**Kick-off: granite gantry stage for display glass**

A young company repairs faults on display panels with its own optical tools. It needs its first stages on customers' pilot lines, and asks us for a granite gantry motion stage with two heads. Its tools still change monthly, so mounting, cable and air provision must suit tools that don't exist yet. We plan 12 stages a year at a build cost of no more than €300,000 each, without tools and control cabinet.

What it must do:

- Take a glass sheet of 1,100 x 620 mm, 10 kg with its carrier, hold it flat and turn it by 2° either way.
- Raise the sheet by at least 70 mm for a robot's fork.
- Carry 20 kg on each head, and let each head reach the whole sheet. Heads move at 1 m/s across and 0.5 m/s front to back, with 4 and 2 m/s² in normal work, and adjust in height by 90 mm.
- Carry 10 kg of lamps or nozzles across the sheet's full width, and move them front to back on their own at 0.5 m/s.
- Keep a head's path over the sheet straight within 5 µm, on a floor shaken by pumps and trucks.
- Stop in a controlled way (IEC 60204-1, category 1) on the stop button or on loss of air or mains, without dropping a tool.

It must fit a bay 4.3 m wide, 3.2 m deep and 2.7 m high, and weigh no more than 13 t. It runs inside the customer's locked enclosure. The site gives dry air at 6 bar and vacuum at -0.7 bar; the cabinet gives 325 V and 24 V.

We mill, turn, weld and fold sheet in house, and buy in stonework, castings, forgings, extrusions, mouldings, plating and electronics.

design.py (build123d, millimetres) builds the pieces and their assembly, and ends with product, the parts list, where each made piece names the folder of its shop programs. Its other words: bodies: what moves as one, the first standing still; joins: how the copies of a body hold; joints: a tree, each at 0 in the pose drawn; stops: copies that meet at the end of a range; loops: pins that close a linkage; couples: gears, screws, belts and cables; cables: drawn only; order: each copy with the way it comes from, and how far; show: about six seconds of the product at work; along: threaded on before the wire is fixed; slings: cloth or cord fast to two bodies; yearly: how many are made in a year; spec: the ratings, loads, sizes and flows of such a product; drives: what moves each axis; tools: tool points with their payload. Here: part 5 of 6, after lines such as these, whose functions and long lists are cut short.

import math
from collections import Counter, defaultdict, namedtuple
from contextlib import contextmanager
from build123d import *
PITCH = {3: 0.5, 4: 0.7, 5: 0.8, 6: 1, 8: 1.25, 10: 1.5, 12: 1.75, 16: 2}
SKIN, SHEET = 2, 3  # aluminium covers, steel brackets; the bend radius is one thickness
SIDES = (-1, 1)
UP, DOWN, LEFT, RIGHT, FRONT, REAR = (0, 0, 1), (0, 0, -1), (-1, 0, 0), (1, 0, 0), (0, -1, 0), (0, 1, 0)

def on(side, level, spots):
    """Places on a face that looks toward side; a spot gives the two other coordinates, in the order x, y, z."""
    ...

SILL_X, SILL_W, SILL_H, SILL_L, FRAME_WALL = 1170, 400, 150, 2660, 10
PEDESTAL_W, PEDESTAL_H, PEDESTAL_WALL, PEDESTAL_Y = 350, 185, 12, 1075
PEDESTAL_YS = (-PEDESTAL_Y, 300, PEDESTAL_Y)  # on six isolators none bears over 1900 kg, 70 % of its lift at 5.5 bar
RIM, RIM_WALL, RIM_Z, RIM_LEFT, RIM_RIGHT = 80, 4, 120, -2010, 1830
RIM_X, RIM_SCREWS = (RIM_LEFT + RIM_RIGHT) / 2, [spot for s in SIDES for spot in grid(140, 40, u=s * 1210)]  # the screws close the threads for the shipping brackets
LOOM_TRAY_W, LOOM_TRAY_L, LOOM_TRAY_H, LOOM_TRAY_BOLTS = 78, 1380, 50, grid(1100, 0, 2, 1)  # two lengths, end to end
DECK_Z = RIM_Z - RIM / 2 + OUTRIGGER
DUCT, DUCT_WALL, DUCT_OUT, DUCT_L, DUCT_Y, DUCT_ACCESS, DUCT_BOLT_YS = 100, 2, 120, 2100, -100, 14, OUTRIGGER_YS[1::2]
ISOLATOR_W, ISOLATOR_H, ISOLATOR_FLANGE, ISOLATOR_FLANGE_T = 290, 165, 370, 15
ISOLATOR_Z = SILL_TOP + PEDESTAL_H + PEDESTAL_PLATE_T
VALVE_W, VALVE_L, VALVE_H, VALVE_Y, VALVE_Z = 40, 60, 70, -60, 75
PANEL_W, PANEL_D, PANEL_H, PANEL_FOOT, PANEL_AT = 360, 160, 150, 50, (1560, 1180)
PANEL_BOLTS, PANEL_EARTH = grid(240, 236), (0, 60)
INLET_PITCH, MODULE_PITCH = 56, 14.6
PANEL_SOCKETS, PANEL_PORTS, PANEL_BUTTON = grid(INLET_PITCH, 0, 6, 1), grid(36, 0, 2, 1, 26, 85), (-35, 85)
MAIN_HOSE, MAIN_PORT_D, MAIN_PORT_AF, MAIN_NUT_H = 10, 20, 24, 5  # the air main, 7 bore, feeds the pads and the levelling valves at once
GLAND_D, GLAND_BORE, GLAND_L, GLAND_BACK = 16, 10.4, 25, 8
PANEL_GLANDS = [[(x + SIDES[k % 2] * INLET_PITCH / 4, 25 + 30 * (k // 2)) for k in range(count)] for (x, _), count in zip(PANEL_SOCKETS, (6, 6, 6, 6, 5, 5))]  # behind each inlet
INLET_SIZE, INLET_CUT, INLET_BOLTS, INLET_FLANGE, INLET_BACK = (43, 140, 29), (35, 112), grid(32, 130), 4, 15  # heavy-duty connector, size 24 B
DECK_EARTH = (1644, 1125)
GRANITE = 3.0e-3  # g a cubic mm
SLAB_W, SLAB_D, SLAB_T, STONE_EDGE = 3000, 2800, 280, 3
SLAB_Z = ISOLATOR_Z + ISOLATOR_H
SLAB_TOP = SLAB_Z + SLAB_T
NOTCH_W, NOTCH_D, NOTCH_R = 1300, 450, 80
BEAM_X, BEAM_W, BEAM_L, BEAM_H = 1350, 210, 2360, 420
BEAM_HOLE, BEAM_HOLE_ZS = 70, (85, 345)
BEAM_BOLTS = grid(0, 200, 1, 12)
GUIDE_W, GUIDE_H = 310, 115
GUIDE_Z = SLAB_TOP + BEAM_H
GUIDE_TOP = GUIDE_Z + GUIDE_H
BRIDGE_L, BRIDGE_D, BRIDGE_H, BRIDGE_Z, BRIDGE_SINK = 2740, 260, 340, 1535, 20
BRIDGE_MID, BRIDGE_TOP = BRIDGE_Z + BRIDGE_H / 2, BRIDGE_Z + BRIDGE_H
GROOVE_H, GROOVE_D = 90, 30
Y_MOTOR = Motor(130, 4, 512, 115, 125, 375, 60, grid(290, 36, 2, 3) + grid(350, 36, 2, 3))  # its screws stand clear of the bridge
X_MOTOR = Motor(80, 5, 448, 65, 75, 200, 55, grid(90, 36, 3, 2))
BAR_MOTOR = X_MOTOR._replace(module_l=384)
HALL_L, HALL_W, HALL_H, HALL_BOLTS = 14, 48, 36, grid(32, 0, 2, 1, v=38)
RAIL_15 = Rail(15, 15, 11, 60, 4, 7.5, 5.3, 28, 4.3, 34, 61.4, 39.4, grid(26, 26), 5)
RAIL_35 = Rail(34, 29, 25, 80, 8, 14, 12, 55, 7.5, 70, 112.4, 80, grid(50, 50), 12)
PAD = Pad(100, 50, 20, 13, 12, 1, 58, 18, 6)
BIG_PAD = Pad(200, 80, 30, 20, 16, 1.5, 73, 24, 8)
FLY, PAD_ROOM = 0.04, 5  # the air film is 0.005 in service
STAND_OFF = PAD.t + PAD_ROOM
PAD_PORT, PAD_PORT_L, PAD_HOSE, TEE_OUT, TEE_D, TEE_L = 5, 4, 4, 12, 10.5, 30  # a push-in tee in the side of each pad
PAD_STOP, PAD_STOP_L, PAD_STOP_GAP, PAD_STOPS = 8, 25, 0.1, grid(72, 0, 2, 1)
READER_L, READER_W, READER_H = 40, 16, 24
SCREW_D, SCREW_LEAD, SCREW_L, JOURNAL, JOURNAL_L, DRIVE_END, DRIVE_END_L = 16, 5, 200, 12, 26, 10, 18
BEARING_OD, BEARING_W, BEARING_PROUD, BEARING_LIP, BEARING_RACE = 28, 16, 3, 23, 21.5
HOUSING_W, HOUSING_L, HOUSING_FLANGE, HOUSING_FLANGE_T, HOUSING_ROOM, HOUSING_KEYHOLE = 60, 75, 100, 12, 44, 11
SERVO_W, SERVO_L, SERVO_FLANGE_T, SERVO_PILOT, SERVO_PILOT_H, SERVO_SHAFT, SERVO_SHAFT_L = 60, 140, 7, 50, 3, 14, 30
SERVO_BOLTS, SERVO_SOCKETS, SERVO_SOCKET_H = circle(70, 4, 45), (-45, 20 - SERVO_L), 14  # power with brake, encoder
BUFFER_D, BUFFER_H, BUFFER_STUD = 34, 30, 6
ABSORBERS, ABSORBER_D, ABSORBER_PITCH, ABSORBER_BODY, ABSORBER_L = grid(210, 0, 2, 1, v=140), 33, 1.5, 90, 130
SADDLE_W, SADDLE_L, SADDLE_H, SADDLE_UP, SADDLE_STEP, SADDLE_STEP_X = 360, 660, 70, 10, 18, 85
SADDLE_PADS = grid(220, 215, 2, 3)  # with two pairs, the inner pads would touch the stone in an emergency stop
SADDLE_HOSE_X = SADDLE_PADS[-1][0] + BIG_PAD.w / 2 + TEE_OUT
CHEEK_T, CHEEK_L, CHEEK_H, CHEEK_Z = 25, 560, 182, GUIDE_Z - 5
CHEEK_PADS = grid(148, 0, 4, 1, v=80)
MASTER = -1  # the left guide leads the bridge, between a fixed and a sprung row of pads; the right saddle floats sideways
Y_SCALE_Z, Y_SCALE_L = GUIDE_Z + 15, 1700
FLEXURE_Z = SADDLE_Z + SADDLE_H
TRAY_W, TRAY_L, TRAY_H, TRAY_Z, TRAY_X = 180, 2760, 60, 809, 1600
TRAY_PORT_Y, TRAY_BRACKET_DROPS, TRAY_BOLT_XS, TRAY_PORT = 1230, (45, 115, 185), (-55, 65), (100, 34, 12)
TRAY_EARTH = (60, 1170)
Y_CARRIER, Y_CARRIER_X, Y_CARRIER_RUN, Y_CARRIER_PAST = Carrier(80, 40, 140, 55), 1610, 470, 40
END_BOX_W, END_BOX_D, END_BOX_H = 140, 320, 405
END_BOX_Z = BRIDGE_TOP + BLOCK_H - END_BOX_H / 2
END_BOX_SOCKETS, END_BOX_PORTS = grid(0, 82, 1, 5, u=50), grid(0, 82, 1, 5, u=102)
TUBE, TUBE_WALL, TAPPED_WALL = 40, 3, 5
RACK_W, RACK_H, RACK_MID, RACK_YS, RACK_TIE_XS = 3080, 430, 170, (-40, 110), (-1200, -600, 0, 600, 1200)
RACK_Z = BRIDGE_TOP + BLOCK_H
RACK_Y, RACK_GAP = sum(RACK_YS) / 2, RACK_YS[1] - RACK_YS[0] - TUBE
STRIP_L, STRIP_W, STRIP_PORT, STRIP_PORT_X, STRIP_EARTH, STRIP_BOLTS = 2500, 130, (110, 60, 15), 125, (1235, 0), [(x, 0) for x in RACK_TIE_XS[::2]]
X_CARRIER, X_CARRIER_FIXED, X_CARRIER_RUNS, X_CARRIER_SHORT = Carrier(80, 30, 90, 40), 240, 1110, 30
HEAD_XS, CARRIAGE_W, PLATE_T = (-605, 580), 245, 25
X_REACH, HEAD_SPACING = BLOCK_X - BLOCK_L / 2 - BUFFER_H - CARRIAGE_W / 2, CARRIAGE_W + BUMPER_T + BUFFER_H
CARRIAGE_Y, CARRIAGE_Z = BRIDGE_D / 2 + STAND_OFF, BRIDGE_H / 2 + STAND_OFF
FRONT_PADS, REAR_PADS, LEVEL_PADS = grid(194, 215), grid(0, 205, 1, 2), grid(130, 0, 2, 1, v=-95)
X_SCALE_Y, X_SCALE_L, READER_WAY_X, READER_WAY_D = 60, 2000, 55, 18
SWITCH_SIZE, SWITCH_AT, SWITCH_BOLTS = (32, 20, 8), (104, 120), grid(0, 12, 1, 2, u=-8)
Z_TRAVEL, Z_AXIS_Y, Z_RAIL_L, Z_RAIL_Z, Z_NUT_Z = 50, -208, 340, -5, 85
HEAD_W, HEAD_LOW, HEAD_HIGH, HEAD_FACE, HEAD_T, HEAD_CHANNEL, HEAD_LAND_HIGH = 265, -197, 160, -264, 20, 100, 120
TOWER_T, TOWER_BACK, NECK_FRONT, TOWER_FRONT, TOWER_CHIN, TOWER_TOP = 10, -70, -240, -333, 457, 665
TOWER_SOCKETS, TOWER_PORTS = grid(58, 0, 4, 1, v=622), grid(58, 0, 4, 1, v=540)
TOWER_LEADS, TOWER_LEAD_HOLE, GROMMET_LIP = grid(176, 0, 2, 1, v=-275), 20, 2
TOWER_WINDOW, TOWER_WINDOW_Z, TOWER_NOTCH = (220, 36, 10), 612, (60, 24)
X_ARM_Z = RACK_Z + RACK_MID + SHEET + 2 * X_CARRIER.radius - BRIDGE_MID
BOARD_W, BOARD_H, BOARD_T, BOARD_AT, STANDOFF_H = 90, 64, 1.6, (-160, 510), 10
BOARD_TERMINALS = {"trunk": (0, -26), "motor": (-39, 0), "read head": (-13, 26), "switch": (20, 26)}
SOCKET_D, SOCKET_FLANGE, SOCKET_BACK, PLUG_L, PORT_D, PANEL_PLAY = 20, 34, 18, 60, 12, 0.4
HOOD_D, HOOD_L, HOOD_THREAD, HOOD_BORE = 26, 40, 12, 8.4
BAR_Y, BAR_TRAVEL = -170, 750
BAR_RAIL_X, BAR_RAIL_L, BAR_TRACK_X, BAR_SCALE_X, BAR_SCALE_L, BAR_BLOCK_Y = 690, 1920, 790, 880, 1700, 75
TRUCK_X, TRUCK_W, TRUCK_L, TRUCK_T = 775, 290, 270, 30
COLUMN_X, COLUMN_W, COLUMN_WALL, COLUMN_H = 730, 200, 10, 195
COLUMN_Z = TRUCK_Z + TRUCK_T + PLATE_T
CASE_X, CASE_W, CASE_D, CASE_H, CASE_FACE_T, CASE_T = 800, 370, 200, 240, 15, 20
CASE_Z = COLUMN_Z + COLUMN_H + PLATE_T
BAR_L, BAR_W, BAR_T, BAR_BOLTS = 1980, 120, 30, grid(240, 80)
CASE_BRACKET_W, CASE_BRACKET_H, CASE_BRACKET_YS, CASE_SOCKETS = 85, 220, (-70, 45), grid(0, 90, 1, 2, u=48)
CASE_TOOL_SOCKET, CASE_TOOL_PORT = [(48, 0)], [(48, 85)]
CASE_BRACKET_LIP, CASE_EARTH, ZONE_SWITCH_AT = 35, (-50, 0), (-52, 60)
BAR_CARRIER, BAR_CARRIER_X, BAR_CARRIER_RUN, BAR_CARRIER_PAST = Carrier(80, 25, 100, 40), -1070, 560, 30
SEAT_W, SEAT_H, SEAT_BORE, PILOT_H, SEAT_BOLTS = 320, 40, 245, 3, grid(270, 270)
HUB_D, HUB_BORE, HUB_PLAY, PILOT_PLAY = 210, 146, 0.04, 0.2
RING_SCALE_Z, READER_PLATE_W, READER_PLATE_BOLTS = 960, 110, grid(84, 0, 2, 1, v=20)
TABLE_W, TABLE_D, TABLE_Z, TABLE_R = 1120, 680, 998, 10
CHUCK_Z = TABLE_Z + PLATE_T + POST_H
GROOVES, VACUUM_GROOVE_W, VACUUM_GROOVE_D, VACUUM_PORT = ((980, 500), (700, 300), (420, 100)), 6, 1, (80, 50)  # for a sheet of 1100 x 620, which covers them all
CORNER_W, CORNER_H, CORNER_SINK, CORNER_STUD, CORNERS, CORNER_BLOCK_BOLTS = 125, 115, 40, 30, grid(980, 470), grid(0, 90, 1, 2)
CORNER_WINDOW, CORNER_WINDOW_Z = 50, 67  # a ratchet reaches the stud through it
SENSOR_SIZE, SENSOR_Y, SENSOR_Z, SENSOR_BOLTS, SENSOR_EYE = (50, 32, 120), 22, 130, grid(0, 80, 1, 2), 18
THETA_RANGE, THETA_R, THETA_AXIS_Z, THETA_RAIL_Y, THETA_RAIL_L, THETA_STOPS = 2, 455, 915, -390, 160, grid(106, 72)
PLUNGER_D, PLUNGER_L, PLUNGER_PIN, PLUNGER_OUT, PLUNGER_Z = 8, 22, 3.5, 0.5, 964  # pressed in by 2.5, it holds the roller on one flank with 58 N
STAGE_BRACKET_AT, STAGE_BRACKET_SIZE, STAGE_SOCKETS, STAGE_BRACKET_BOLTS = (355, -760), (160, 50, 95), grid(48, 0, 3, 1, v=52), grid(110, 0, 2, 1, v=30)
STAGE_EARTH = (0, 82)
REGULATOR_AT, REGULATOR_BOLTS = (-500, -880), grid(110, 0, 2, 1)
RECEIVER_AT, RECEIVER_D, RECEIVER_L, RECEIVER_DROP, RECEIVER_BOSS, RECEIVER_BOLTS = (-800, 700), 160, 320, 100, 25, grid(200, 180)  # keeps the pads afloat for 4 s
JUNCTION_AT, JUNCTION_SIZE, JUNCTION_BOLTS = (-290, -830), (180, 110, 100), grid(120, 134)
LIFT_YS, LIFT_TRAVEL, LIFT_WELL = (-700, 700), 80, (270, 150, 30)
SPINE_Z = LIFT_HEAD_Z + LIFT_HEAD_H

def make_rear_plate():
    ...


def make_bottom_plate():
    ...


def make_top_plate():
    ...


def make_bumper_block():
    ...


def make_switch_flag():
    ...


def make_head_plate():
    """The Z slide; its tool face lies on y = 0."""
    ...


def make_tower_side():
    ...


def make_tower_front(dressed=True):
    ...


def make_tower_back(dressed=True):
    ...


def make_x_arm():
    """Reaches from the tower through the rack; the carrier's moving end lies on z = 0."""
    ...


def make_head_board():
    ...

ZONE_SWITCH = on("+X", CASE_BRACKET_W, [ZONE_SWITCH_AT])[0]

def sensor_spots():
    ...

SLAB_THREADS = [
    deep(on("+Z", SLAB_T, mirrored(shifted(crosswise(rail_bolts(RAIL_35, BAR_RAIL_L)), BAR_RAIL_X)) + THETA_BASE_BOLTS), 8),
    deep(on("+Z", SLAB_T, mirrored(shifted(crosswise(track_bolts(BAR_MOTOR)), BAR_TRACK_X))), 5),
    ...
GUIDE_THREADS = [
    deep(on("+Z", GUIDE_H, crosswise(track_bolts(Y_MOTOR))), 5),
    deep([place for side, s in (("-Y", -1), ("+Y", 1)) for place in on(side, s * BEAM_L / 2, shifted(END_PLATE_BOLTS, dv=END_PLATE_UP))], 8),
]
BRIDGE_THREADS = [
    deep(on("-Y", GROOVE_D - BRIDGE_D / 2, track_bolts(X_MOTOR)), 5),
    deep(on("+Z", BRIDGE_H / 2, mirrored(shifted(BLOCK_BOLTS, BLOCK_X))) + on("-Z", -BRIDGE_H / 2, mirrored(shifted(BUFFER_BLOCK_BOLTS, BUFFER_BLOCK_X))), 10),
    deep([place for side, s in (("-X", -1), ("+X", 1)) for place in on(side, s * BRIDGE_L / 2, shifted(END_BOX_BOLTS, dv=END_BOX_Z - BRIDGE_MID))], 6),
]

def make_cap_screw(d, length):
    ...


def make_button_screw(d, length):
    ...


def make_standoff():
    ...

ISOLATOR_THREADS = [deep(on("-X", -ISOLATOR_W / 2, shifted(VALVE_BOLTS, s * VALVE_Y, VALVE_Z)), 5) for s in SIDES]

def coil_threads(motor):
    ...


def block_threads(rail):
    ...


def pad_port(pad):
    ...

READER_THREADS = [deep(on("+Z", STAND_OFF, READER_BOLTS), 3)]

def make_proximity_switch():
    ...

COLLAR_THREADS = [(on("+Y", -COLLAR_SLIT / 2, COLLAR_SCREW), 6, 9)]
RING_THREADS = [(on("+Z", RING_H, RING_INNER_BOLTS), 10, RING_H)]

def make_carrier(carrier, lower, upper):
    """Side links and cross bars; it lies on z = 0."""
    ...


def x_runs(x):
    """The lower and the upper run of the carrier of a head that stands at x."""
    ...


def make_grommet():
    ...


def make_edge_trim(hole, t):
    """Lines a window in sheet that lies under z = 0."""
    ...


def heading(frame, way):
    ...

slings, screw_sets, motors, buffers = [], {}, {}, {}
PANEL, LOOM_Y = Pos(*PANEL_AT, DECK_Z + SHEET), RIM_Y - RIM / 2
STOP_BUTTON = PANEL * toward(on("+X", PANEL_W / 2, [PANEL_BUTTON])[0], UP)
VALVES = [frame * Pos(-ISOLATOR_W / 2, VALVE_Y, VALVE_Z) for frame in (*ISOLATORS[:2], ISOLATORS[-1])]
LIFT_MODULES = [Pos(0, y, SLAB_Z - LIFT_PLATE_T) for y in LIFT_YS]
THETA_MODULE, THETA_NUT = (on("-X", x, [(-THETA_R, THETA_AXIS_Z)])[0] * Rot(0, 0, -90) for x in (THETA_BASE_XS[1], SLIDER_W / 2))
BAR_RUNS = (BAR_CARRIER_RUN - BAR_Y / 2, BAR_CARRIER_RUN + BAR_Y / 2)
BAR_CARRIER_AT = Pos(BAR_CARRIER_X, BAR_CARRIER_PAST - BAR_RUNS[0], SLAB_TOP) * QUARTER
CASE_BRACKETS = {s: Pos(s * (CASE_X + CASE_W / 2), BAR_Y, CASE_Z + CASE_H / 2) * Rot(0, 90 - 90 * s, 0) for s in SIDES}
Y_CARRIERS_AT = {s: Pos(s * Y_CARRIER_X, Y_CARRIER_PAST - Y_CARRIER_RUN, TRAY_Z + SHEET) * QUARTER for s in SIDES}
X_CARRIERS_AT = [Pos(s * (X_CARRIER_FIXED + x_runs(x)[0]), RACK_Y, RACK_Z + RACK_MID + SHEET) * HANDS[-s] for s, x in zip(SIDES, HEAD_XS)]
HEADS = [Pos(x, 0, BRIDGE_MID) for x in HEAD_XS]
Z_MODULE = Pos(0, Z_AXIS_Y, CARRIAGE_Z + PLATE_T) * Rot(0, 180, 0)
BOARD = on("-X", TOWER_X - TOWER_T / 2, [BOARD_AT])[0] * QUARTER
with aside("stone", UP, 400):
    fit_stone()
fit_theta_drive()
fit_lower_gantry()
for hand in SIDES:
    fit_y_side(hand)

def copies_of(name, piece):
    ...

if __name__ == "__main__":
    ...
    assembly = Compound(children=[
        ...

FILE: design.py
        *copies_of("Head plate", make_head_plate()),  # Head plate
        *copies_of("Top plate", make_top_plate()),  # Top plate
        *copies_of("Proximity switch", make_proximity_switch()),  # Proximity switch
        *copies_of("Bumper block", make_bumper_block()),  # Bumper block
        *copies_of("Bottom plate", make_bottom_plate()),  # Bottom plate
        *copies_of("Tower side", make_tower_side()),  # Tower side
        *copies_of("Standoff", make_standoff()),  # Standoff
        *copies_of("Head board", make_head_board()),  # Head board
        *copies_of("Tower front", make_tower_front()),  # Tower front
        *copies_of("Grommet", make_grommet()),  # Grommet
        *copies_of("Tower back", make_tower_back()),  # Tower back
        *copies_of("Window trim", make_edge_trim(TOWER_WINDOW, SKIN)),  # Window trim
        *copies_of("X arm", make_x_arm()),  # X arm
        *copies_of("Rear plate", make_rear_plate()),  # Rear plate
        *copies_of("X1 carrier", make_carrier(X_CARRIER, *x_runs(HEAD_XS[0]))),  # X1 carrier
        *copies_of("Switch flag", make_switch_flag()),  # Switch flag
        *copies_of("X2 carrier", make_carrier(X_CARRIER, *x_runs(HEAD_XS[1]))),  # X2 carrier
        *copies_of("M4x10 button screw", make_button_screw(4, 10)),  # M4x10 button screw
        *copies_of("M4x12 button screw", make_button_screw(4, 12)),  # M4x12 button screw
        *copies_of("M5x10 button screw", make_button_screw(5, 10)),  # M5x10 button screw
        *copies_of("M5x12 button screw", make_button_screw(5, 12)),  # M5x12 button screw
        *copies_of("M5x14 button screw", make_button_screw(5, 14)),  # M5x14 button screw
        *copies_of("M6x10 button screw", make_button_screw(6, 10)),  # M6x10 button screw
        *copies_of("M6x16 button screw", make_button_screw(6, 16)),  # M6x16 button screw
        *copies_of("M6x20 button screw", make_button_screw(6, 20)),  # M6x20 button screw
        *copies_of("M3x6 cap screw", make_cap_screw(3, 6)),  # M3x6 cap screw
        *copies_of("M3x8 cap screw", make_cap_screw(3, 8)),  # M3x8 cap screw
        *copies_of("M3x10 cap screw", make_cap_screw(3, 10)),  # M3x10 cap screw
        *copies_of("M3x14 cap screw", make_cap_screw(3, 14)),  # M3x14 cap screw
        *copies_of("M3x20 cap screw", make_cap_screw(3, 20)),  # M3x20 cap screw
        *copies_of("M3x40 cap screw", make_cap_screw(3, 40)),  # M3x40 cap screw
        *copies_of("M3x50 cap screw", make_cap_screw(3, 50)),  # M3x50 cap screw
        *copies_of("M4x14 cap screw", make_cap_screw(4, 14)),  # M4x14 cap screw
        *copies_of("M4x16 cap screw", make_cap_screw(4, 16)),  # M4x16 cap screw
        *copies_of("M4x30 cap screw", make_cap_screw(4, 30)),  # M4x30 cap screw
        *copies_of("M4x55 cap screw", make_cap_screw(4, 55)),  # M4x55 cap screw
        *copies_of("M5x10 cap screw", make_cap_screw(5, 10)),  # M5x10 cap screw
        *copies_of("M5x12 cap screw", make_cap_screw(5, 12)),  # M5x12 cap screw
        *copies_of("M5x14 cap screw", make_cap_screw(5, 14)),  # M5x14 cap screw
        *copies_of("M5x16 cap screw", make_cap_screw(5, 16)),  # M5x16 cap screw
        *copies_of("M5x20 cap screw", make_cap_screw(5, 20)),  # M5x20 cap screw
        *copies_of("M5x25 cap screw", make_cap_screw(5, 25)),  # M5x25 cap screw
        *copies_of("M5x50 cap screw", make_cap_screw(5, 50)),  # M5x50 cap screw
        *copies_of("M6x8 cap screw", make_cap_screw(6, 8)),  # M6x8 cap screw
        *copies_of("M6x10 cap screw", make_cap_screw(6, 10)),  # M6x10 cap screw
        *copies_of("M6x14 cap screw", make_cap_screw(6, 14)),  # M6x14 cap screw
        *copies_of("M6x16 cap screw", make_cap_screw(6, 16)),  # M6x16 cap screw
        *copies_of("M6x20 cap screw", make_cap_screw(6, 20)),  # M6x20 cap screw
        *copies_of("M6x25 cap screw", make_cap_screw(6, 25)),  # M6x25 cap screw
        *copies_of("M6x30 cap screw", make_cap_screw(6, 30)),  # M6x30 cap screw
        *copies_of("M6x35 cap screw", make_cap_screw(6, 35)),  # M6x35 cap screw
        *copies_of("M6x40 cap screw", make_cap_screw(6, 40)),  # M6x40 cap screw
        *copies_of("M8x20 cap screw", make_cap_screw(8, 20)),  # M8x20 cap screw
        *copies_of("M8x25 cap screw", make_cap_screw(8, 25)),  # M8x25 cap screw
        *copies_of("M8x30 cap screw", make_cap_screw(8, 30)),  # M8x30 cap screw
        *copies_of("M8x35 cap screw", make_cap_screw(8, 35)),  # M8x35 cap screw
        *copies_of("M8x55 cap screw", make_cap_screw(8, 55)),  # M8x55 cap screw
        *copies_of("M10x25 cap screw", make_cap_screw(10, 25)),  # M10x25 cap screw
        *copies_of("M10x35 cap screw", make_cap_screw(10, 35)),  # M10x35 cap screw
        *copies_of("M10x45 cap screw", make_cap_screw(10, 45)),  # M10x45 cap screw
        *copies_of("M10x55 cap screw", make_cap_screw(10, 55)),  # M10x55 cap screw
        *copies_of("M10x60 cap screw", make_cap_screw(10, 60)),  # M10x60 cap screw
        *copies_of("M10x65 cap screw", make_cap_screw(10, 65)),  # M10x65 cap screw
        *copies_of("M10x90 cap screw", make_cap_screw(10, 90)),  # M10x90 cap screw
        *copies_of("M10x100 cap screw", make_cap_screw(10, 100)),  # M10x100 cap screw
        *copies_of("M10x280 cap screw", make_cap_screw(10, 280)),  # M10x280 cap screw
        *copies_of("M12x30 cap screw", make_cap_screw(12, 30)),  # M12x30 cap screw
        *copies_of("M12x55 cap screw", make_cap_screw(12, 55)),  # M12x55 cap screw
        *copies_of("M12x65 cap screw", make_cap_screw(12, 65)),  # M12x65 cap screw
        *copies_of("M12x340 cap screw", make_cap_screw(12, 340)),  # M12x340 cap screw
        *copies_of("M16x160 cap screw", make_cap_screw(16, 160)),  # M16x160 cap screw
        *copies_of("M16x340 cap screw", make_cap_screw(16, 340)),  # M16x340 cap screw
    ])

# ================================================================ The product
STEEL, STAINLESS, ALUMINIUM, ALUMINIUM_SHEET, ACETAL = "mild steel S235", "stainless steel 304", "aluminium 6061-T6", "aluminium 5052-H32", "acetal (POM)"
BLACK, ANODISED, BRIGHT, STONE = "#17181b paint", "#1b1c20 anodised aluminium", "aluminium", "#4b4f5a stone"


def made(material, finish, *names):
    return {name: {"folder": name.lower().replace(" ", "_"), "material": material, "finish": finish} for name in names}


def bought(title, material, finish, grams, threads=()):
    return {"bought": title, "material": material, "finish": finish, "grams": round(grams), **({"threads": list(threads)} if threads else {})}


def thread(d, start, end, male=True, pitch=None):
    return {"male": male, "d": d, "pitch": pitch or PITCH[d], "from": [0, 0, start], "to": [0, 0, end]}


def xyz(place):
    return [round(v, 2) for v in place.position]


def tapped(table, pitch=None):
    return [{"male": False, "d": d, "pitch": pitch or PITCH[d], "from": xyz(place), "to": xyz(place * Pos(0, 0, -depth))} for spots, d, depth in table for place in spots]


def with_studs(name, pad, *rows):
    """An anodised plate with fine threads for ball studs; a row is (places, depth)."""
    return {name: {**made(ALUMINIUM, ANODISED, name)[name], "threads": tapped([(spots, pad.stud, depth) for spots, depth in rows], pad.pitch)}}


def screw_part(d, length, button):
    if length > 200:
        return bought(f"long socket cap screw DIN 912 M{d} x {length}, class 12.9", "steel", "blackened steel", 0.0065 * d**2 * (length + 2 * d), [thread(d, 2 * d + 25 - length, -length)])
    return {"bought": f"{'ISO7380' if button else 'ISO4762'} M{d}x{length}", "finish": "stainless steel"}


def motor_parts(name, motor, title, track_grams, coil_grams):
    return {f"{name} track": bought(title, "steel", "stainless steel", track_grams * motor.modules * motor.module_l),
            f"{name} coil": bought(title, "steel", "black plastic", coil_grams, tapped(coil_threads(motor)))}


def rail_parts(name, rail, length, rating, rail_grams, block_grams):
    title = f"profile rail and carriage {rail.block_w // 2 if rail is RAIL_35 else rail.w}, standard, {length} long, {rating} kN"
    return {f"{name} rail": bought(title, "steel", "steel", rail_grams * length), f"{name} block": bought(title, "steel", "steel", block_grams, tapped(block_threads(rail)))}

def pad_parts(size, pad, rating, grams):
    title = f"porous carbon air bearing {pad.w} x {pad.l} with ball stud, {rating} N at 4 bar"
    return {f"{size} air pad": bought(title, "aluminium", ANODISED, grams, tapped([(pad_port(pad), PAD_PORT, PAD_PORT_L + 2)])),
            f"{size} ball stud": bought(title, "stainless steel", "stainless steel", 4 * pad.stud, [thread(pad.stud, pad.t + PAD_ROOM - 1, pad.stud_l, pitch=pad.pitch)]),
            f"{size} stud nut": {"bought": f"ISO4035 M{pad.stud}x{pad.pitch}"}}


def carrier_part(carrier, length):
    material = "TPE"
    return bought(f"cable carrier {carrier.w} x {carrier.h}, radius {carrier.radius}, with strain relief combs", material, "black plastic", (length + math.pi * carrier.radius) * carrier.w / 150)


def trim_part(hole):
    length = round(2 * (hole[0] + hole[1]) + (2 * math.pi - 8) * hole[2])
    return bought(f"rubber edge protection for 2 to 3 mm sheet, {length} long", "rubber", "black rubber", length / 35)


def slide(name, on_body, moves, at, axis, low, high, **more):
    return {"name": name, "type": "slide", "on": on_body, "moves": moves, "at": list(at), "axis": list(axis), "range": [low, high], **more}


def spindle(name, on_body, module):
    return {"name": name, "type": "hinge", "on": on_body, "moves": name, "at": xyz(module), "axis": heading(module, UP)}


def lead(name, joint, way):
    """way is 1 where the joint carries the nut away from the servo."""
    return {"follows": name, "drive": joint, "ratio": -way * 360 / SCREW_LEAD, "between": screw_sets[name], "unit": True}


def drive(joint, by, rated, peak, speed, brake=False):
    return {"joint": joint, "by": motors[by], "rated": rated, "peak": peak, "speed": speed, "brake": brake}


def thrust(torque):
    return round(0.9 * torque * 2 * math.pi / SCREW_LEAD * 1000, -1)


SERVO, SCREW_SET = "AC servo motor 60 mm, 200 W, 200 V, with absolute encoder and 24 V holding brake", f"ball screw and nut {SCREW_D} x {SCREW_LEAD}, thread {SCREW_L} long, 13.5 kN"
BEARING_PAIR, TABLE_BEARING = "angular contact ball bearing pair 7001 DB, sealed", "bolted crossed roller bearing 160 x 295 x 35, static 173 kN"
FOOT = "levelling foot M12 x 50, base 50, 450 kg"
X_RANGES = [(-X_REACH - HEAD_XS[0], X_REACH - HEAD_SPACING - HEAD_XS[0]), (HEAD_SPACING - X_REACH - HEAD_XS[1], X_REACH - HEAD_XS[1])]
THETA_STROKE = round(THETA_R * math.tan(math.radians(THETA_RANGE)) + 0.5, 1)

# Ties every 200, the tees where hoses branch, and the links along a row of tool sockets are left out
LEAD, AIR, VACUUM, EARTH = "black rubber", "black plastic", "clear", "#8fb420 plastic"
cables = []


def lay(d, corners, finish=LEAD):
    points = [Vector(corner[1]) for corner in corners]
    legs = [b - a for a, b in zip(points, points[1:])]
    share = [0.98 if k in (0, len(legs)) or len(corner) > 2 else 0.49 for k, corner in enumerate(corners)]
    through = []
    for k, (body, _, *way) in enumerate(corners):
        before, after = legs[max(k - 1, 0)], legs[min(k, len(legs) - 1)]
        if way or before is after:
            through.append((body, points[k], way[0] if way else after))
        else:
            cut = min(4 * d * math.tan(math.radians(before.get_angle(after)) / 2), share[k - 1] * before.length, share[k + 1] * after.length)
            through += [(body, points[k] - before.normalized() * cut, before), (body, points[k] + after.normalized() * cut, after)]
    cables.append({"d": d, "finish": finish, "through": [[body, [round(v, 1) for v in point], [round(v, 3) for v in way.normalized()]] for body, point, way in through]})


def run(body, *points, frame=Location(), hand=1):
    return [(body, (frame * Pos(hand * x, y, z)).position) for x, y, z in points]


def in_carrier(carrier, runs, frame, fixed, moving, lane):
    stations = ((fixed, runs[0], 0), (fixed, 0, 0), (fixed, 0, 45), (moving, 0, 135), (moving, 0, 180), (moving, runs[1], 180))
    links = [(body, frame * Pos(x, lane, carrier.radius + carrier.h / 2) * Rot(0, turn, 0) * Pos(0, 0, -carrier.radius)) for body, x, turn in stations]
    return [(body, link.position, (link * Pos(-1, 0, 0)).position - link.position) for body, link in links]


def through_gland(way, start=None):
    """way: an inlet and one of its glands, counted from 0. From that inlet's module, or from start, to where the cable turns along the rear rim."""
    n, k = way
    (x, z), y = PANEL_GLANDS[n][k], MODULE_PITCH * (k - 2.5)
    lane = LOOM_Y - PANEL_AT[1] + LOOM_PITCH * (2 * (n % 4) + k % 2 - 3.5)
    return run("base", *([start, (x, start[1], z)] if start else [(x, y, PANEL_H - INLET_BACK), (x, y, z)]), (x, lane, z), frame=PANEL)


def from_panel(way, x, start=None):
    """Out of the panel and along the loom tray as far as x."""
    corners = through_gland(way, start)
    y, z = corners[-1][1].Y, LOOM_Z + 10 * (way[1] // 2 + way[0] // 4)
    return corners + run("base", (RIM_X + LOOM_TRAY_L, y, z), (x, y, z))


def over_rear_edge(x, d):
    return run("base", (x, SLAB_D / 2 + 20, SLAB_Z - 50), (x, SLAB_D / 2 + 20, SLAB_TOP + 2 * d), (x, SLAB_D / 2 - 100, SLAB_TOP + d))


def up_to_bridge(s, lane):
    """Up into the tray and through the Y carrier; a lane counts outward."""
    x, z = TRAY_X + lane, TRAY_Z + SHEET + Y_CARRIER.h / 2
    return (run("base", (x, TRAY_PORT_Y, SLAB_Z + 80), (x, TRAY_PORT_Y, z), hand=s) + in_carrier(Y_CARRIER, (Y_CARRIER_RUN, Y_CARRIER_RUN), Y_CARRIERS_AT[s], "base", "bridge", -s * lane)
            + run("bridge", (Y_CARRIER_X + lane, RISER_Y, z + 2 * Y_CARRIER.radius), hand=s))


def rising(s, way, x):
    """From the panel up to under the tray on side s."""
    corners = through_gland(way) if s > 0 else from_panel(way, -x)
    return corners + [("base", corners[-1][1] + Vector(0, 0, 230))]


def trunk(s, way, lane):
    return rising(s, way, TRAY_X + lane) + up_to_bridge(s, lane)


def into_end_box(s, lane):
    return run("bridge", (Y_CARRIER_X + lane, RISER_Y, FLEXURE_Z - 25), (END_BOX_X + lane, 60, BRIDGE_Z + 85), hand=s)


def on_to_tower(s, lane):
    """Along the rack, through the X carrier and in at the tower's window."""
    n, side = (s + 3) // 2, lane - 12
    y, z, level = RACK_Y + side, RACK_Z + RACK_MID - TUBE - 30, X_ARM_Z + X_CARRIER.h / 2
    return (into_end_box(s, lane) + run("bridge", (END_BOX_X, y, BRIDGE_TOP), (END_BOX_X, y, z), (STRIP_PORT_X, y, z), (STRIP_PORT_X, y, level + BRIDGE_MID - 2 * X_CARRIER.radius), hand=s)
            + in_carrier(X_CARRIER, x_runs(HEAD_XS[n - 1]), X_CARRIERS_AT[n - 1], "bridge", f"head {n}", -s * side)
            + run(f"head {n}", (-30 - side, y, level), (-30 - side, TOWER_BACK - 40 - side, level), frame=HEADS[n - 1], hand=s))


def down_the_neck(n, hand, d, end):
    x, y, out = TOWER_LEADS[1][0], TOWER_LEADS[1][1], (HEAD_W + d) / 2 + 1
    return run(f"head {n}", (x, y, BOARD_AT[1]), (x, y, TOWER_CHIN - 40), (x, NECK_FRONT - 15, 330), (out, NECK_FRONT - 15, 255), (out, NECK_FRONT - 10, 150),
               (out, -BRIDGE_D / 2 - 8, 90), (out, -BRIDGE_D / 2 - 8, 0), (end, -BRIDGE_D / 2 - 8, 0), frame=HEADS[n - 1], hand=hand)


def terminal(n, name, way, lead):
    """A board terminal's mouth, and a point lead in front of it."""
    (u, v), z = BOARD_TERMINALS[name], STANDOFF_H + BOARD_T + 4
    return run(f"head {n}", (u + lead * way[0], v + lead * way[1], z), (u, v, z), frame=HEADS[n - 1] * BOARD)


def wire_gantry(s):
    n, power, signal = (s + 3) // 2, 3 + s, 4 + s
    head, frame, gap, coil_z = f"head {n}", HEADS[n - 1], BEAM_X + (GUIDE_W + STAND_OFF) / 2, GUIDE_TOP + 37
    lay(5, trunk(s, (signal, 0), -33) + run("bridge", (Y_CARRIER_X - 33, RISER_Y, GUIDE_Z - 55), (gap, RISER_Y, GUIDE_Z - 55), (gap, RISER_Y, Y_SCALE_Z), (gap, READER_L / 2, Y_SCALE_Z), hand=s))
    x, y, z = Y_CARRIER_X - 24, SADDLE_L / 2 + 50, FLEXURE_Z + 35
    lay(10, trunk(s, (power, 0), -24) + run("bridge", (x, RISER_Y, z), (x, y, z), (BEAM_X, y, z), (BEAM_X, y, coil_z), (BEAM_X, Y_MOTOR.coil_l / 2, coil_z), hand=s))
    x = BRIDGE_L / 2 + END_BOX_SOCKETS[0][0]
    lay(6, trunk(s, (signal, 1), -15) + into_end_box(s, -15) + run("bridge", (x, -60, END_BOX_Z), (x, SOCKET_BACK - END_BOX_D / 2, END_BOX_Z), hand=s))
    lay(8, trunk(s, (power, 1), -7) + on_to_tower(s, -7) + run(head, (-TOWER_LEADS[1][0], TOWER_LEADS[1][1], TOWER_WINDOW_Z - 30), frame=frame) + down_the_neck(n, -1, 8, X_MOTOR.coil_l / 2)[1:])
    for d, way, lane, z in ((8, (power, 2), 2, SERVO_SOCKETS[0]), (6, (signal, 2), 10, SERVO_SOCKETS[1])):
        y = SERVO_W / 2 + SERVO_SOCKET_H
        lay(d, trunk(s, way, lane) + on_to_tower(s, lane) + run(head, (0, y + 7 * d, z - HOUSING_L), (0, y, z - HOUSING_L), frame=frame * Z_MODULE))
    lay(7, trunk(s, (signal, 3), 17.5) + on_to_tower(s, 17.5) + terminal(n, "trunk", (0, -1), 65))
    air = from_receiver(s * (TRAY_X + AIR_LANE)) + up_to_bridge(s, AIR_LANE)
    for d, start, lane, (x, z), finish in ((7, trunk(s, (signal, 4), 25.5), 25.5, TOWER_SOCKETS[1], LEAD), (6, air, AIR_LANE, TOWER_PORTS[1], AIR)):
        lay(d, start + on_to_tower(s, lane) + run(head, (x, TOWER_FRONT + 70, z), (x, TOWER_FRONT - SKIN + SOCKET_BACK, z), frame=frame, hand=s), finish)
    lay(5, terminal(n, "motor", (-1, 0), 25)[1:] + down_the_neck(n, 1, 5, X_MOTOR.coil_l / 2 + HALL_L))
    low, inside = CARRIAGE_Z + PLATE_T + 12, TOWER_BACK - 30
    lay(5, run(head, (READER_L / 2, X_SCALE_Y, CARRIAGE_Z - 12), (READER_WAY_X, X_SCALE_Y, CARRIAGE_Z - 12), (READER_WAY_X, X_SCALE_Y, low), (8, X_SCALE_Y, low), (8, inside, low), (50, inside, 330), frame=frame)
        + terminal(n, "read head", (0, 1), 60))
    if n == 1:
        lay(4, run(head, (SWITCH_AT[0] - SWITCH_SIZE[0] / 2, SWITCH_AT[1], low - 8), (18, SWITCH_AT[1], low - 8), (18, inside, low), (70, inside, 330), frame=frame) + terminal(n, "switch", (0, 1), 60))
    lay(PAD_HOSE, run(head, (-s * 51, TOWER_BACK - 60, X_ARM_Z + X_CARRIER.h / 2), (-14, inside, 480), (-14, inside, low), (-14, X_SCALE_Y, low), (-READER_WAY_X, X_SCALE_Y, low),
                      (-READER_WAY_X, X_SCALE_Y, LEVEL_HOSE[1]), (-25, *LEVEL_HOSE), frame=frame), AIR)


def pipe_head(n):
    """Two ring lines through the tees of the level and front pads, and a link between them through those of the rear pads."""
    head, frame, reach = f"head {n}", HEADS[n - 1], PAD.w / 2 + TEE_OUT
    (y, level), (x, z), edge, face = LEVEL_HOSE, FRONT_PADS[-1], CARRIAGE_W / 2 - 2.5, (BRIDGE_D + PAD.t) / 2
    for t in SIDES:
        half = [(edge, y, t * level), (edge, -face, t * level), (x - reach, -face, t * level), (x - reach, -face, t * (z - 45))]
        lay(PAD_HOSE, run(head, (0, y, t * level), *half, frame=frame) + run(head, *half[::-1], (0, y, t * level), frame=frame, hand=-1), AIR)
    rear = REAR_PADS[-1][1] - reach
    upper = [(edge - 20, y, level), (edge - 20, face, level), (edge - 20, face, rear), (-45, face, rear)]
    lay(PAD_HOSE, run(head, *upper, *[(u, v, -w) for u, v, w in upper[::-1]], frame=frame), AIR)


def pipe_saddle(s):
    """A ring line through the tees of the six large pads, and on the master a second through those of its cheeks."""
    rings = [(SADDLE_HOSE_X, SADDLE_L / 2 + 20, GUIDE_TOP + BIG_PAD.t / 2), ((GUIDE_W + PAD.t) / 2, SADDLE_L / 2 + 28, CHEEK_Z + CHEEK_PADS[0][1] + PAD.w / 2 + TEE_OUT)]
    for reach, y, z in rings[:1 + (s == MASTER)]:
        outer, inner, top = BEAM_X + reach, BEAM_X - reach, FLEXURE_Z + PAD_HOSE
        lay(PAD_HOSE, run("bridge", (Y_CARRIER_X + AIR_LANE, RISER_Y, GUIDE_TOP), (Y_CARRIER_X, y, top), (outer, y, top), (outer, y, z), (outer, -y, z), (outer, -y, top),
                          (inner, -y, top), (inner, -y, z), (inner, y, z), (inner, y, top), (outer + 20, y, top), hand=s), AIR)


def air_outlet(k):
    x, y = REGULATOR_AT
    return run("base", (x - 45, y + 8 * k - 16, AIR_Z), (x - 120 - 8 * k, y + 8 * k - 16, AIR_Z))


def from_receiver(x):
    """Out of the receiver, and along the slab's rear edge as far as x."""
    (u, v), z = RECEIVER_AT, SLAB_Z - RECEIVER_DROP
    return run("base", (u, v + RECEIVER_L / 2 + RECEIVER_BOSS, z), (u, LOOM_Y - 60, z), (x, LOOM_Y - 60, z))


def nozzle_air(x):
    """From the regulator, ahead of the receiver, and along the slab's rear edge as far as x."""
    start = air_outlet(2)
    return start + run("base", (start[-1][1].X, LOOM_Y - 60, AIR_Z), (x, LOOM_Y - 60, AIR_Z))


def up_the_bar_carrier(way, lane):
    x, level = lane - BAR_CARRIER_X, SLAB_TOP + BAR_CARRIER.h / 2 + 2 * BAR_CARRIER.radius
    return ((from_panel(way, -x) if way else nozzle_air(-x)) + over_rear_edge(-x, BAR_CARRIER.h / 2) + in_carrier(BAR_CARRIER, BAR_RUNS, BAR_CARRIER_AT, "base", "bar", lane)
            + run("bar", (x, BAR_Y + 85, level), (x, BAR_Y + 85, level + 80), hand=-1))


def along_the_bar(x, z):
    """From the left case bracket's side to the right one's, behind the bar."""
    return run("bar", (-x, BAR_Y + BAR_W / 2 + 10, z), (x, BAR_Y + BAR_W / 2 + 10, z))


def wire_lower_gantry():
    """The leads to coils and read heads turn under the trucks, clear of the end stops."""
    frame, face, mid, top = Pos(0, BAR_Y, 0), CASE_BRACKET_YS[0], CASE_Z + CASE_H / 2, CASE_Z + CASE_H
    x = CASE_X + CASE_W / 2 + CASE_SOCKETS[0][0]
    for n, d, lanes, (_, v), track_x, end, behind, z in ((0, 8, (17, -17), CASE_SOCKETS[0], BAR_TRACK_X, BAR_MOTOR.coil_l / 2, TRUCK_L / 2 - 7, 35),
                                                         (1, 6, (-2, -9), CASE_SOCKETS[1], BAR_SCALE_X, READER_L / 2, TRUCK_L / 2 - 25, 13)):
        height, front, over = mid + v, face - PLUG_L - 55 + 12 * n, top + 14 - 8 * n
        for k, (s, lane) in enumerate(zip(SIDES, lanes)):
            across = run("bar", (BAR_CARRIER_X - lane, front, COLUMN_Z + COLUMN_H - 12), frame=frame) if s < 0 else along_the_bar(x, over) + run("bar", (x, front, over), frame=frame)
            lay(d, up_the_bar_carrier((n, k), lane) + across + run("bar", (x, front, height), (x, face - PLUG_L, height), frame=frame, hand=s))
            lay(d - 1, run("bar", (x, face + SOCKET_BACK, height), (x, behind, height), (x - 20, behind, SLAB_TOP + z), (track_x, behind, SLAB_TOP + z), (track_x, end, SLAB_TOP + z), frame=frame, hand=s))
    switch = CASE_BRACKETS[MASTER] * ZONE_SWITCH * Pos(-SWITCH_SIZE[0] / 2, 0, SWITCH_SIZE[2] / 2)
    lay(4, up_the_bar_carrier((1, 2), 9) + run("bar", (-80, 0, 0), (0, 0, 0), frame=switch))
    for d, way, lane, (u, v), finish in ((7, (4, 4), 26, CASE_TOOL_SOCKET[0], LEAD), (6, None, -26, CASE_TOOL_PORT[0], AIR)):
        lay(d, up_the_bar_carrier(way, lane) + run("bar", (u, 50, v), (u, face + SOCKET_BACK, v), frame=CASE_BRACKETS[MASTER]), finish)
    studs = [run("bar", (CASE_BRACKET_W - 6, CASE_EARTH[0] + 70, 0), (CASE_BRACKET_W - 6, CASE_EARTH[0] + 4, 0), frame=CASE_BRACKETS[s]) for s in SIDES]
    lay(4, up_the_bar_carrier((0, 5), 4) + studs[0], EARTH)
    lay(4, studs[0][::-1] + along_the_bar(x, top + 22) + studs[1], EARTH)


def wire_stage():
    (bx, by), (jx, jy), (jw, jd, jh), (rx, ry) = STAGE_BRACKET_AT, JUNCTION_AT, JUNCTION_SIZE, REGULATOR_AT
    backs = [(bx + u, by + SOCKET_BACK, SLAB_TOP + v) for u, v in STAGE_SOCKETS]
    for k, ((x, y, z), way) in enumerate(zip(backs, ((0, 2), (1, 3), (1, 4)))):
        lane, turn = AISLE_X + 10 * (2 - k), by - PLUG_L - 60 + 10 * k
        lay(8, from_panel(way, lane) + over_rear_edge(lane, 8) + run("base", (lane, turn, SLAB_TOP + 8), (x, turn, z), (x, by - PLUG_L, z)))
    for d, (x, y, z), level in zip((8, 6), backs, SERVO_SOCKETS):
        top = SERVO_W / 2 + SERVO_SOCKET_H
        lay(d, run("base", (x, y, z), (x, y + 110, z)) + run("base", (100, top + 45, level - HOUSING_L), (0, top + 45, level - HOUSING_L), (0, top, level - HOUSING_L), frame=THETA_MODULE))
    x, y = backs[2][0], HUB_D / 2 + STAND_OFF / 2
    lay(5, run("base", backs[2], (x, by + 90, backs[2][2]), (x, by + 170, SLAB_TOP + 5), (x, y, SLAB_TOP + 5), (SEAT_W / 2 + 60, y, RING_SCALE_Z), (READER_L / 2, y, RING_SCALE_Z)))
    wall, z = jy + jd / 2, SLAB_Z - jh / 2
    for d, way, x in ((8, (0, 3), jx - 35), (8, (0, 4), jx - 50), (9, (1, 5), jx - 70)):  # front lift, rear lift, signals
        lay(d, from_panel(way, x) + run("base", (x, LOOM_Y, z), (x, wall, z)))
    lay(4, run("base", (rx + 16, ry - 34, AIR_Z + 10), (rx + 70, ry - 34, AIR_Z + 10), (rx + 70, jy, AIR_Z + 10), (jx - jw / 2, jy, AIR_Z + 10)))
    for s, module in zip(SIDES, LIFT_MODULES):
        for d, level, lane in zip((8, 6), SERVO_SOCKETS, (0, 12)):
            y, height = SERVO_W / 2 + SERVO_SOCKET_H / 2, SERVO_SOCKETS[0] - HOUSING_L - lane
            start = run("base", (-12, y, level - HOUSING_L), (-55 - lane, y, level - HOUSING_L), *[(-55 - lane, y, height)] * (lane > 0), (-55 - lane, s * (140 + lane), height), frame=module)
            if s < 0:
                lay(d, start + run("base", (jx + 40 - 3 * lane, LIFT_YS[0] - 140 - lane, module.position.Z + height), (jx + 40 - 3 * lane, LIFT_YS[0] - 140 - lane, SLAB_Z - jh)))
            else:
                lay(d, start + run("base", (jx + 60 - lane, LIFT_YS[1] + 140 + lane, z), (jx + 60 - lane, wall, z)))
    for s, (x, y) in zip(SIDES, sensor_spots()):
        level = TABLE_Z + PLATE_T + 10
        lay(5, run("base", (jx + 10 * s, wall, z), (jx + 10 * s, -25 + 5 * s, z), (20 * s, -25, z), (20 * s, -25, SLAB_Z + 20))
            + run("table", (20 * s, -25, level), (x, y, level), (x, y, TABLE_Z + PLATE_T + SENSOR_Z - SENSOR_SIZE[2] / 2)))


def pipe_stage():
    (rx, ry), (vx, vy), (tx, ty), tank_z = REGULATOR_AT, VACUUM_PORT, RECEIVER_AT, SLAB_Z - RECEIVER_DROP
    air, vacuum = ((PANEL_W / 2 - SOCKET_BACK, y, z) for y, z in PANEL_PORTS)
    lay(MAIN_HOSE, from_panel((2, 5), rx + 90, air) + run("base", (rx + 90, LOOM_Y, AIR_Z), (rx + 90, ry, AIR_Z), (rx + 45, ry, AIR_Z)), AIR)
    lay(6, from_panel((3, 5), 230, vacuum) + run("base", (230, LOOM_Y, AIR_Z), (230, 30, AIR_Z), (35, 30, AIR_Z), (35, 30, SLAB_Z + 20))
        + run("table", (35, 30, TABLE_Z + PLATE_T), (vx, vy, SPINE_Z - 15), (vx, vy, CHUCK_Z - 19)), VACUUM)
    lay(6, air_outlet(3) + run("base", (tx, ty - RECEIVER_L, tank_z), (tx, ty - RECEIVER_L / 2 - RECEIVER_BOSS, tank_z)), AIR)
    for k, valve in zip((0, 1, 4), VALVES):
        start = air_outlet(k)
        feed = run("base", (-VALVE_W / 2 - 110, 0, -VALVE_H / 2 - 30), (-VALVE_W / 2 - 45, 0, -10), (-VALVE_W, 0, -10), frame=valve)
        lay(6, start + run("base", (start[-1][1].X, feed[0][1].Y, feed[0][1].Z)) + feed, AIR)
    x = SILL_X - ISOLATOR_W / 2
    lay(6, run("base", (x - VALVE_W, PEDESTAL_Y + VALVE_Y, ISOLATOR_Z + VALVE_Z + 15), (-x, PEDESTAL_Y, ISOLATOR_Z + VALVE_Z + 15)), AIR)
    for s in SIDES:  # from each front isolator through the duct to the middle one
        wall, x, z, floor = SILL_X + ISOLATOR_W / 2, SILL_X + SILL_W / 2 + DUCT_OUT, ISOLATOR_Z + 45, DECK_Z + SHEET + 12
        front, rear = DUCT_Y - DUCT_L / 2, DUCT_Y + DUCT_L / 2
        lay(6, run("base", (wall, front, z), (wall + 90, front, z), (x, front - 100, floor + 120), (x, front - 60, floor), (x, rear + 50, floor), (wall + 90, rear, z),
                   (wall + 90, PEDESTAL_YS[1], z), (wall, PEDESTAL_YS[1], z), hand=s), AIR)
    for s in SIDES:  # a ring line through the tees of two corner pads
        x, inner, y, z = AISLE_X - 12, CORNERS[-1][0] - PAD.l / 2, CORNERS[-1][1] - PAD.w / 2 - TEE_OUT, TABLE_Z - PAD.t / 2
        lay(PAD_HOSE, from_receiver(s * x)[-1:] + over_rear_edge(s * x, PAD_HOSE)
            + run("base", (x, y + 200, SLAB_TOP + PAD_HOSE), (x, y + 100, z), (x, y, z), (inner, y, z), (inner, -y, z), (x, -y, z), (x, y + 20, z), hand=s), AIR)


def bond():
    """Earth wires, each to a stud of its own on bare metal."""
    (x, y), top = DECK_EARTH, DECK_Z + SHEET
    lay(4, run("base", (x, y + 25, top + PANEL_H - INLET_BACK), (x, y + 25, top + 3), (x, y + 4, top + 3)), EARTH)
    x, y = PANEL_SOCKETS[3][0], SKIN + 4 - PANEL_D / 2
    lay(4, run("base", (x, y + 25, PANEL_H - INLET_BACK), (x, y, PANEL_EARTH[1]), (PANEL_EARTH[0] + 4, y, PANEL_EARTH[1]), frame=PANEL), EARTH)
    for s in SIDES:
        x, y = TRAY_X + TRAY_EARTH[0], TRAY_EARTH[1]
        lay(4, rising(s, (3 + s, 3), x) + run("base", (x, y, SLAB_Z + 80), (x, y, TRAY_Z - 9), hand=s), EARTH)
    (x, y), lane, z = STAGE_BRACKET_AT, AISLE_X - 22, SLAB_TOP + STAGE_EARTH[1]
    lay(4, from_panel((2, 4), lane) + over_rear_edge(lane, 4) + run("base", (lane, y + 150, SLAB_TOP + 4), (x + 100, y + SKIN + 4, z), (x + 4, y + SKIN + 4, z)), EARTH)
    x, z = BRIDGE_L / 2 + END_BOX_SOCKETS[-1][0], END_BOX_Z + END_BOX_SOCKETS[-1][1]
    lay(4, run("bridge", (x, SOCKET_BACK - END_BOX_D / 2, z), (x, RACK_Y, z), (x, RACK_Y, RACK_Z + 70), (STRIP_EARTH[0] + 80, RACK_Y, RACK_Z + 70), (STRIP_EARTH[0] + 60, RACK_Y, RACK_Z + RACK_MID - 9),
               (STRIP_EARTH[0] + 3, RACK_Y, RACK_Z + RACK_MID - 9)), EARTH)


LOOM_Z, LOOM_PITCH, RISER_Y, END_BOX_X, AISLE_X, AIR_Z, AIR_LANE = RIM_Z + RIM / 2 + 10, 8.5, 110, BRIDGE_L / 2 + 80, 595, SLAB_Z - 65, 33
LEVEL_HOSE = (LEVEL_PADS[0][1] + PAD.w / 2 + TEE_OUT, (BRIDGE_H + PAD.t) / 2)
for number, hand in enumerate(SIDES, 1):
    wire_gantry(hand)
    pipe_head(number)
    pipe_saddle(hand)
wire_lower_gantry()
wire_stage()
pipe_stage()
bond()
lay(5, run("base", (0, 19, -39), (0, PANEL_H - INLET_BACK - PANEL_BUTTON[1], -39), frame=STOP_BUTTON))

product = {
    "name": "Granite gantry stage with two heads",
    "yearly": 12,
    "pieces": {
        **made(STEEL, BLACK, "Sill", "Sill cap", "Cross tube", "Pedestal", "Pedestal plate", "Long rim", "Rear rim", "Side rim", "Left outrigger", "Right outrigger", "Foot plate", "Duct",
               "Tray", "Tray bracket", "Y arm", "X arm", "Bar arm", "Reader plate", "Switch flag", "Zone flag"),
        **made(STAINLESS, "stainless steel", "Left deck", "Right deck", "Middle deck", "Large insert", "Small insert"),
        **made(ALUMINIUM_SHEET, BLACK, "Connector panel", "Loom tray", "End box", "Tower front", "Tower back", "Case bracket", "Stage bracket", "Lift guard"),
        **made(ALUMINIUM, ANODISED, "Bar nut", "End plate", "Top block", "Buffer block", "Nut bracket", "Drive housing", "Tower side",
               "Reader spacer", "End stop", "Truck", "Column", "Case face", "Case lid", "Case web", "Ring seat", "Table hub", "Rotary plate", "Table post", "Chuck",
               "Theta base", "Theta wall", "Theta slider", "Theta arm", "Lift guide plate", "Lift drive plate", "Lift ram", "Lift head", "Lift tie", "Z stop", "Theta stop", "Bumper block"),
        **with_studs("Saddle", BIG_PAD, (on("+Z", SADDLE_H - SADDLE_STEP, SADDLE_PADS), SADDLE_H - SADDLE_STEP + SADDLE_UP - BIG_PAD.t - PAD_ROOM)),
        **with_studs("Cheek", PAD, (on("+X", CHEEK_T, CHEEK_PADS), CHEEK_T)),
        **with_studs("Sprung cheek", PAD, (on("+X", CHEEK_T, CHEEK_PADS), CHEEK_T)),
        **with_studs("Front plate", PAD, (on("-Y", -PLATE_T, FRONT_PADS), PLATE_T)),
        **with_studs("Rear plate", PAD, (on("-Y", -PLATE_T, REAR_PADS), PLATE_T)),
        **with_studs("Top plate", PAD, (on("+Z", PLATE_T, LEVEL_PADS), PLATE_T)),
        **with_studs("Bottom plate", PAD, (on("+Z", PLATE_T, LEVEL_PADS), PLATE_T)),
        **with_studs("Corner block", PAD, (on("+Z", CORNER_H, [(0, 0)]), CORNER_H - CORNER_WINDOW_Z - CORNER_WINDOW / 2)),
        **made(ALUMINIUM, BRIGHT, "Column plate", "Bar", "Spine", "Pin arm"),
        **made(ALUMINIUM, "#b9b2a6 nickel", "Head plate"),
        **made("aluminium 7075-T6", "#6d7078 anodised aluminium", "Flexure"),
        **made(ALUMINIUM, "white paint", "Rack rail", "Rack post", "Rack stub", "Rack sole", "Rack tie", "Rack foot"),
        **made(ALUMINIUM_SHEET, "white paint", "Carrier strip"),
        **made("hardened shaft steel", "chrome", "Lift rod"),
        **made(ACETAL, "black plastic", "Datum block", "Lift pin"),
        **made("FR4", "green", "Head board"),
        # the stone is cut to these drawings by a stone works, not sold from stock
        "Slab": bought("lapped granite slab with inserts", "granite", STONE, GRANITE * SLAB_T * (SLAB_W * SLAB_D - NOTCH_W * NOTCH_D - 2 * LIFT_WELL[0] * LIFT_WELL[1]), tapped(SLAB_THREADS)),
        "Side beam": bought("lapped granite riser", "granite", STONE, GRANITE * BEAM_W * (BEAM_L * BEAM_H - len(BEAM_BOLTS) * math.pi * BEAM_HOLE**2 / 2)),
        "Guide": bought("lapped granite guideway with inserts", "granite", STONE, GRANITE * GUIDE_W * GUIDE_H * BEAM_L, tapped(GUIDE_THREADS)),
        "Bridge": bought("lapped granite beam with inserts", "granite", STONE, GRANITE * BRIDGE_L * (BRIDGE_D * BRIDGE_H - GROOVE_D * GROOVE_H), tapped(BRIDGE_THREADS)),
        "Wedge mount": bought("wedge levelling mount 280 x 200, 60 kN", "cast iron", "grey paint", 16000),

        "Foot stud": bought(FOOT, "steel", "zinc steel", 72, [thread(12, 0, 50)]),
        "Foot nut": {"bought": "ISO4035 M12"},
        "Foot base": bought(FOOT, "PA6", "black plastic", 12),
        "Isolator": bought("pneumatic vibration isolator, 2900 kg at 6 bar", "steel", "#a9acb0 paint", 52000, tapped(ISOLATOR_THREADS)),
        "Levelling valve": bought("mechanical levelling valve for air isolators, 6 bar", "aluminium", BRIGHT, 380),
        "Air regulator": bought("filter regulator with mist separator and 24 V pressure switch, 10 bar", "aluminium", "#c9dcea paint", 900),
        "Air receiver": bought("air receiver 5 l, 16 bar, with straps, check valve, relief valve and drain", "steel", BLACK, 3800),
        "Junction box": bought("terminal box 180 x 110 x 100, IP54", "steel", BLACK, 1400),
        **motor_parts("Y", Y_MOTOR, "iron-core linear motor 130 wide, 1200 N, 2370 N peak, 325 V", 10.5, 8600),
        **motor_parts("X", X_MOTOR, "iron-core linear motor 80 wide, 350 N, 900 N peak, 325 V, two coils", 7, 2600),
        **motor_parts("Bar", BAR_MOTOR, "iron-core linear motor 80 wide, 350 N, 900 N peak, 325 V", 7, 2600),
        **rail_parts("Z", RAIL_15, Z_RAIL_L, 11.4, 1.45, 180),
        **rail_parts("Theta", RAIL_15, THETA_RAIL_L, 11.4, 1.45, 180),
        **rail_parts("Bar", RAIL_35, BAR_RAIL_L, 49.5, 6.3, 1450),
        **pad_parts("Small", PAD, 1100, 270),
        **pad_parts("Large", BIG_PAD, 4000, 1300),
        "Pad stop screw": {"bought": f"ISO4026 M{PAD_STOP}x{PAD_STOP_L}", "finish": "blackened steel"},
        "Pad tee": bought("push-in pneumatic branch tee M5, 4 mm tube, swivelling, 10 bar", "brass", "nickel", 7, [thread(PAD_PORT, 0, -PAD_PORT_L)]),
        **{f"{name} scale": bought(f"self-adhesive optical tape scale, 20 um pitch, {length} long, with reference and limit magnets", "stainless steel", "brass", length / 50) for name, length in (("X", X_SCALE_L), ("Y", Y_SCALE_L), ("Bar", BAR_SCALE_L))},
        "Ring scale": bought("self-adhesive optical tape scale, 20 um pitch, round a 210 drum", "stainless steel", "brass", 13),
        "Read head": bought("optical encoder read head, 5 V 0.2 A, with reference and limit outputs", "aluminium", "black plastic", 30, tapped(READER_THREADS)),
        "Hall module": bought("digital Hall sensor module with thermal switch, 5 V", "PBT-GF30", "black plastic", 40),
        "Grommet": bought("rubber grommet, 14 bore, for a 20 hole in 2 mm sheet", "rubber", "black rubber", 2),
        "Proximity switch": bought("flat inductive proximity switch, top sensing, 5 mm, 24 V, NC", "PBT-GF30", "black plastic", 20),
        "Sheet sensor": bought("laser sheet sensor, 24 V 2 W", "ABS", "#d9d21e plastic", 220),
        "Shock absorber": bought("adjustable shock absorber M33 x 1.5, 25 stroke, 170 J", "steel", "steel", 620, [thread(ABSORBER_D, 0, -ABSORBER_BODY, pitch=ABSORBER_PITCH)]),
        "Absorber nut": bought("lock nut M33x1.5, 41 across flats, 8 high", "steel", "blackened steel", 38, [thread(ABSORBER_D, 0, 8, False, ABSORBER_PITCH)]),
        "Buffer": bought("elastomer profile buffer 34 x 30 with M6 screw, 14 stroke, 48 J, 87 J in a crash", "TPE", "black plastic", 20, [thread(BUFFER_STUD, 0, -BUFFER_STUD)]),
        "Tray trim": trim_part(TRAY_PORT),
        "Strip trim": trim_part(STRIP_PORT),
        "Window trim": trim_part(TOWER_WINDOW),
        "Servo": bought(SERVO, "aluminium", "black paint", 1200),
        "Servo shaft": bought(SERVO, "steel", "steel", 67),
        "Ball screw": bought(SCREW_SET, "steel", "steel", 330, [thread(JOURNAL, BEARING_PROUD - BEARING_W, BEARING_PROUD - JOURNAL_L, pitch=1)]),
        "Ball nut": bought(SCREW_SET, "steel", "steel", 220),
        "Screw bearing outer": bought(BEARING_PAIR, "steel", "steel", 26),
        "Screw bearing inner": bought(BEARING_PAIR, "steel", "steel", 16),
        "Bearing shim": bought("shim ring 23 x 28 for a bearing's outer ring, from a set of 0.3 to 0.9", "steel", "steel", 1),
        "Bearing nut": {"bought": "ISO4035 M12x1"},
        "Coupling": bought("bellows clamp coupling 32 x 40, bores 10 and 14, 4.5 N m", "aluminium", BRIGHT, 60),
        "Table bearing outer": bought(TABLE_BEARING, "steel", "steel", 6546),
        "Table bearing inner": bought(TABLE_BEARING, "steel", "steel", 4854, tapped(RING_THREADS)),
        "Cam follower": bought("cam follower 16 x 11, stud M6", "steel", "steel", 19, [thread(6, 0, -12)]),
        "Spring plunger": bought("spring plunger M8 x 22, pin, socket, thread lock, heavy spring, 22 to 65 N", "steel", "blackened steel", 6, [thread(PLUNGER_D, PLUNGER_OUT, PLUNGER_OUT + PLUNGER_L)]),
        "Keeper washer": bought("large washer ISO 7093 M5, 15 across", "stainless steel", "stainless steel", 1),
        "Ball bush": bought("linear ball bush 20 x 32 x 42, standard, 882 N", "steel", "steel", 87),
        "Shaft collar": bought("clamping shaft collar 20 x 40 x 15", "steel", "blackened steel", 100, tapped(COLLAR_THREADS)),
        "Y carrier": carrier_part(Y_CARRIER, 2 * Y_CARRIER_RUN),
        "X1 carrier": carrier_part(X_CARRIER, X_CARRIER_RUNS),
        "X2 carrier": carrier_part(X_CARRIER, X_CARRIER_RUNS),
        "Bar carrier": carrier_part(BAR_CARRIER, 2 * BAR_CARRIER_RUN),
        "Inlet": bought("heavy-duty modular connector, bulkhead housing 24 B with six modules, keyed, 500 V, 16 A", "aluminium", "grey paint", 330),
        "Socket": bought("circular connector M23, keyed, panel, 630 V, 20 A", "zinc", "black paint", 45, [thread(SOCKET_D, 0, -SOCKET_BACK, pitch=1.5), thread(23, 8, 18, pitch=1)]),
        "Socket nut": bought("hex lock nut M20x1.5, 24 across flats, 3 high", "brass", "nickel", 5, [thread(SOCKET_D, 0, 3, False, 1.5)]),
        "Socket cap": bought("dust cap for M23 connector", "PA6", "#d9d21e plastic", 5, [thread(23, 8, 18, False, 1)]),
        "Socket plug": bought("circular connector M23, keyed, cable plug, 630 V, 20 A", "zinc", "black paint", 80, [thread(23, 8, 18, False, 1)]),
        "Socket hood": bought("EMC back shell with cable clamp for an M23 panel connector, cable 5 to 8", "zinc", "black paint", 50, [thread(SOCKET_D, 0, -HOOD_THREAD, False, 1.5)]),
        "Cable gland": bought("brass cable gland M16 x 1.5, with inserts for cable 4 to 10 mm, IP68", "brass", "nickel", 25, [thread(GLAND_D, 0, -GLAND_BACK, pitch=1.5)]),
        "Gland nut": bought("hex lock nut M16x1.5, 19 across flats, 3 high", "brass", "nickel", 3, [thread(GLAND_D, 0, 3, False, 1.5)]),
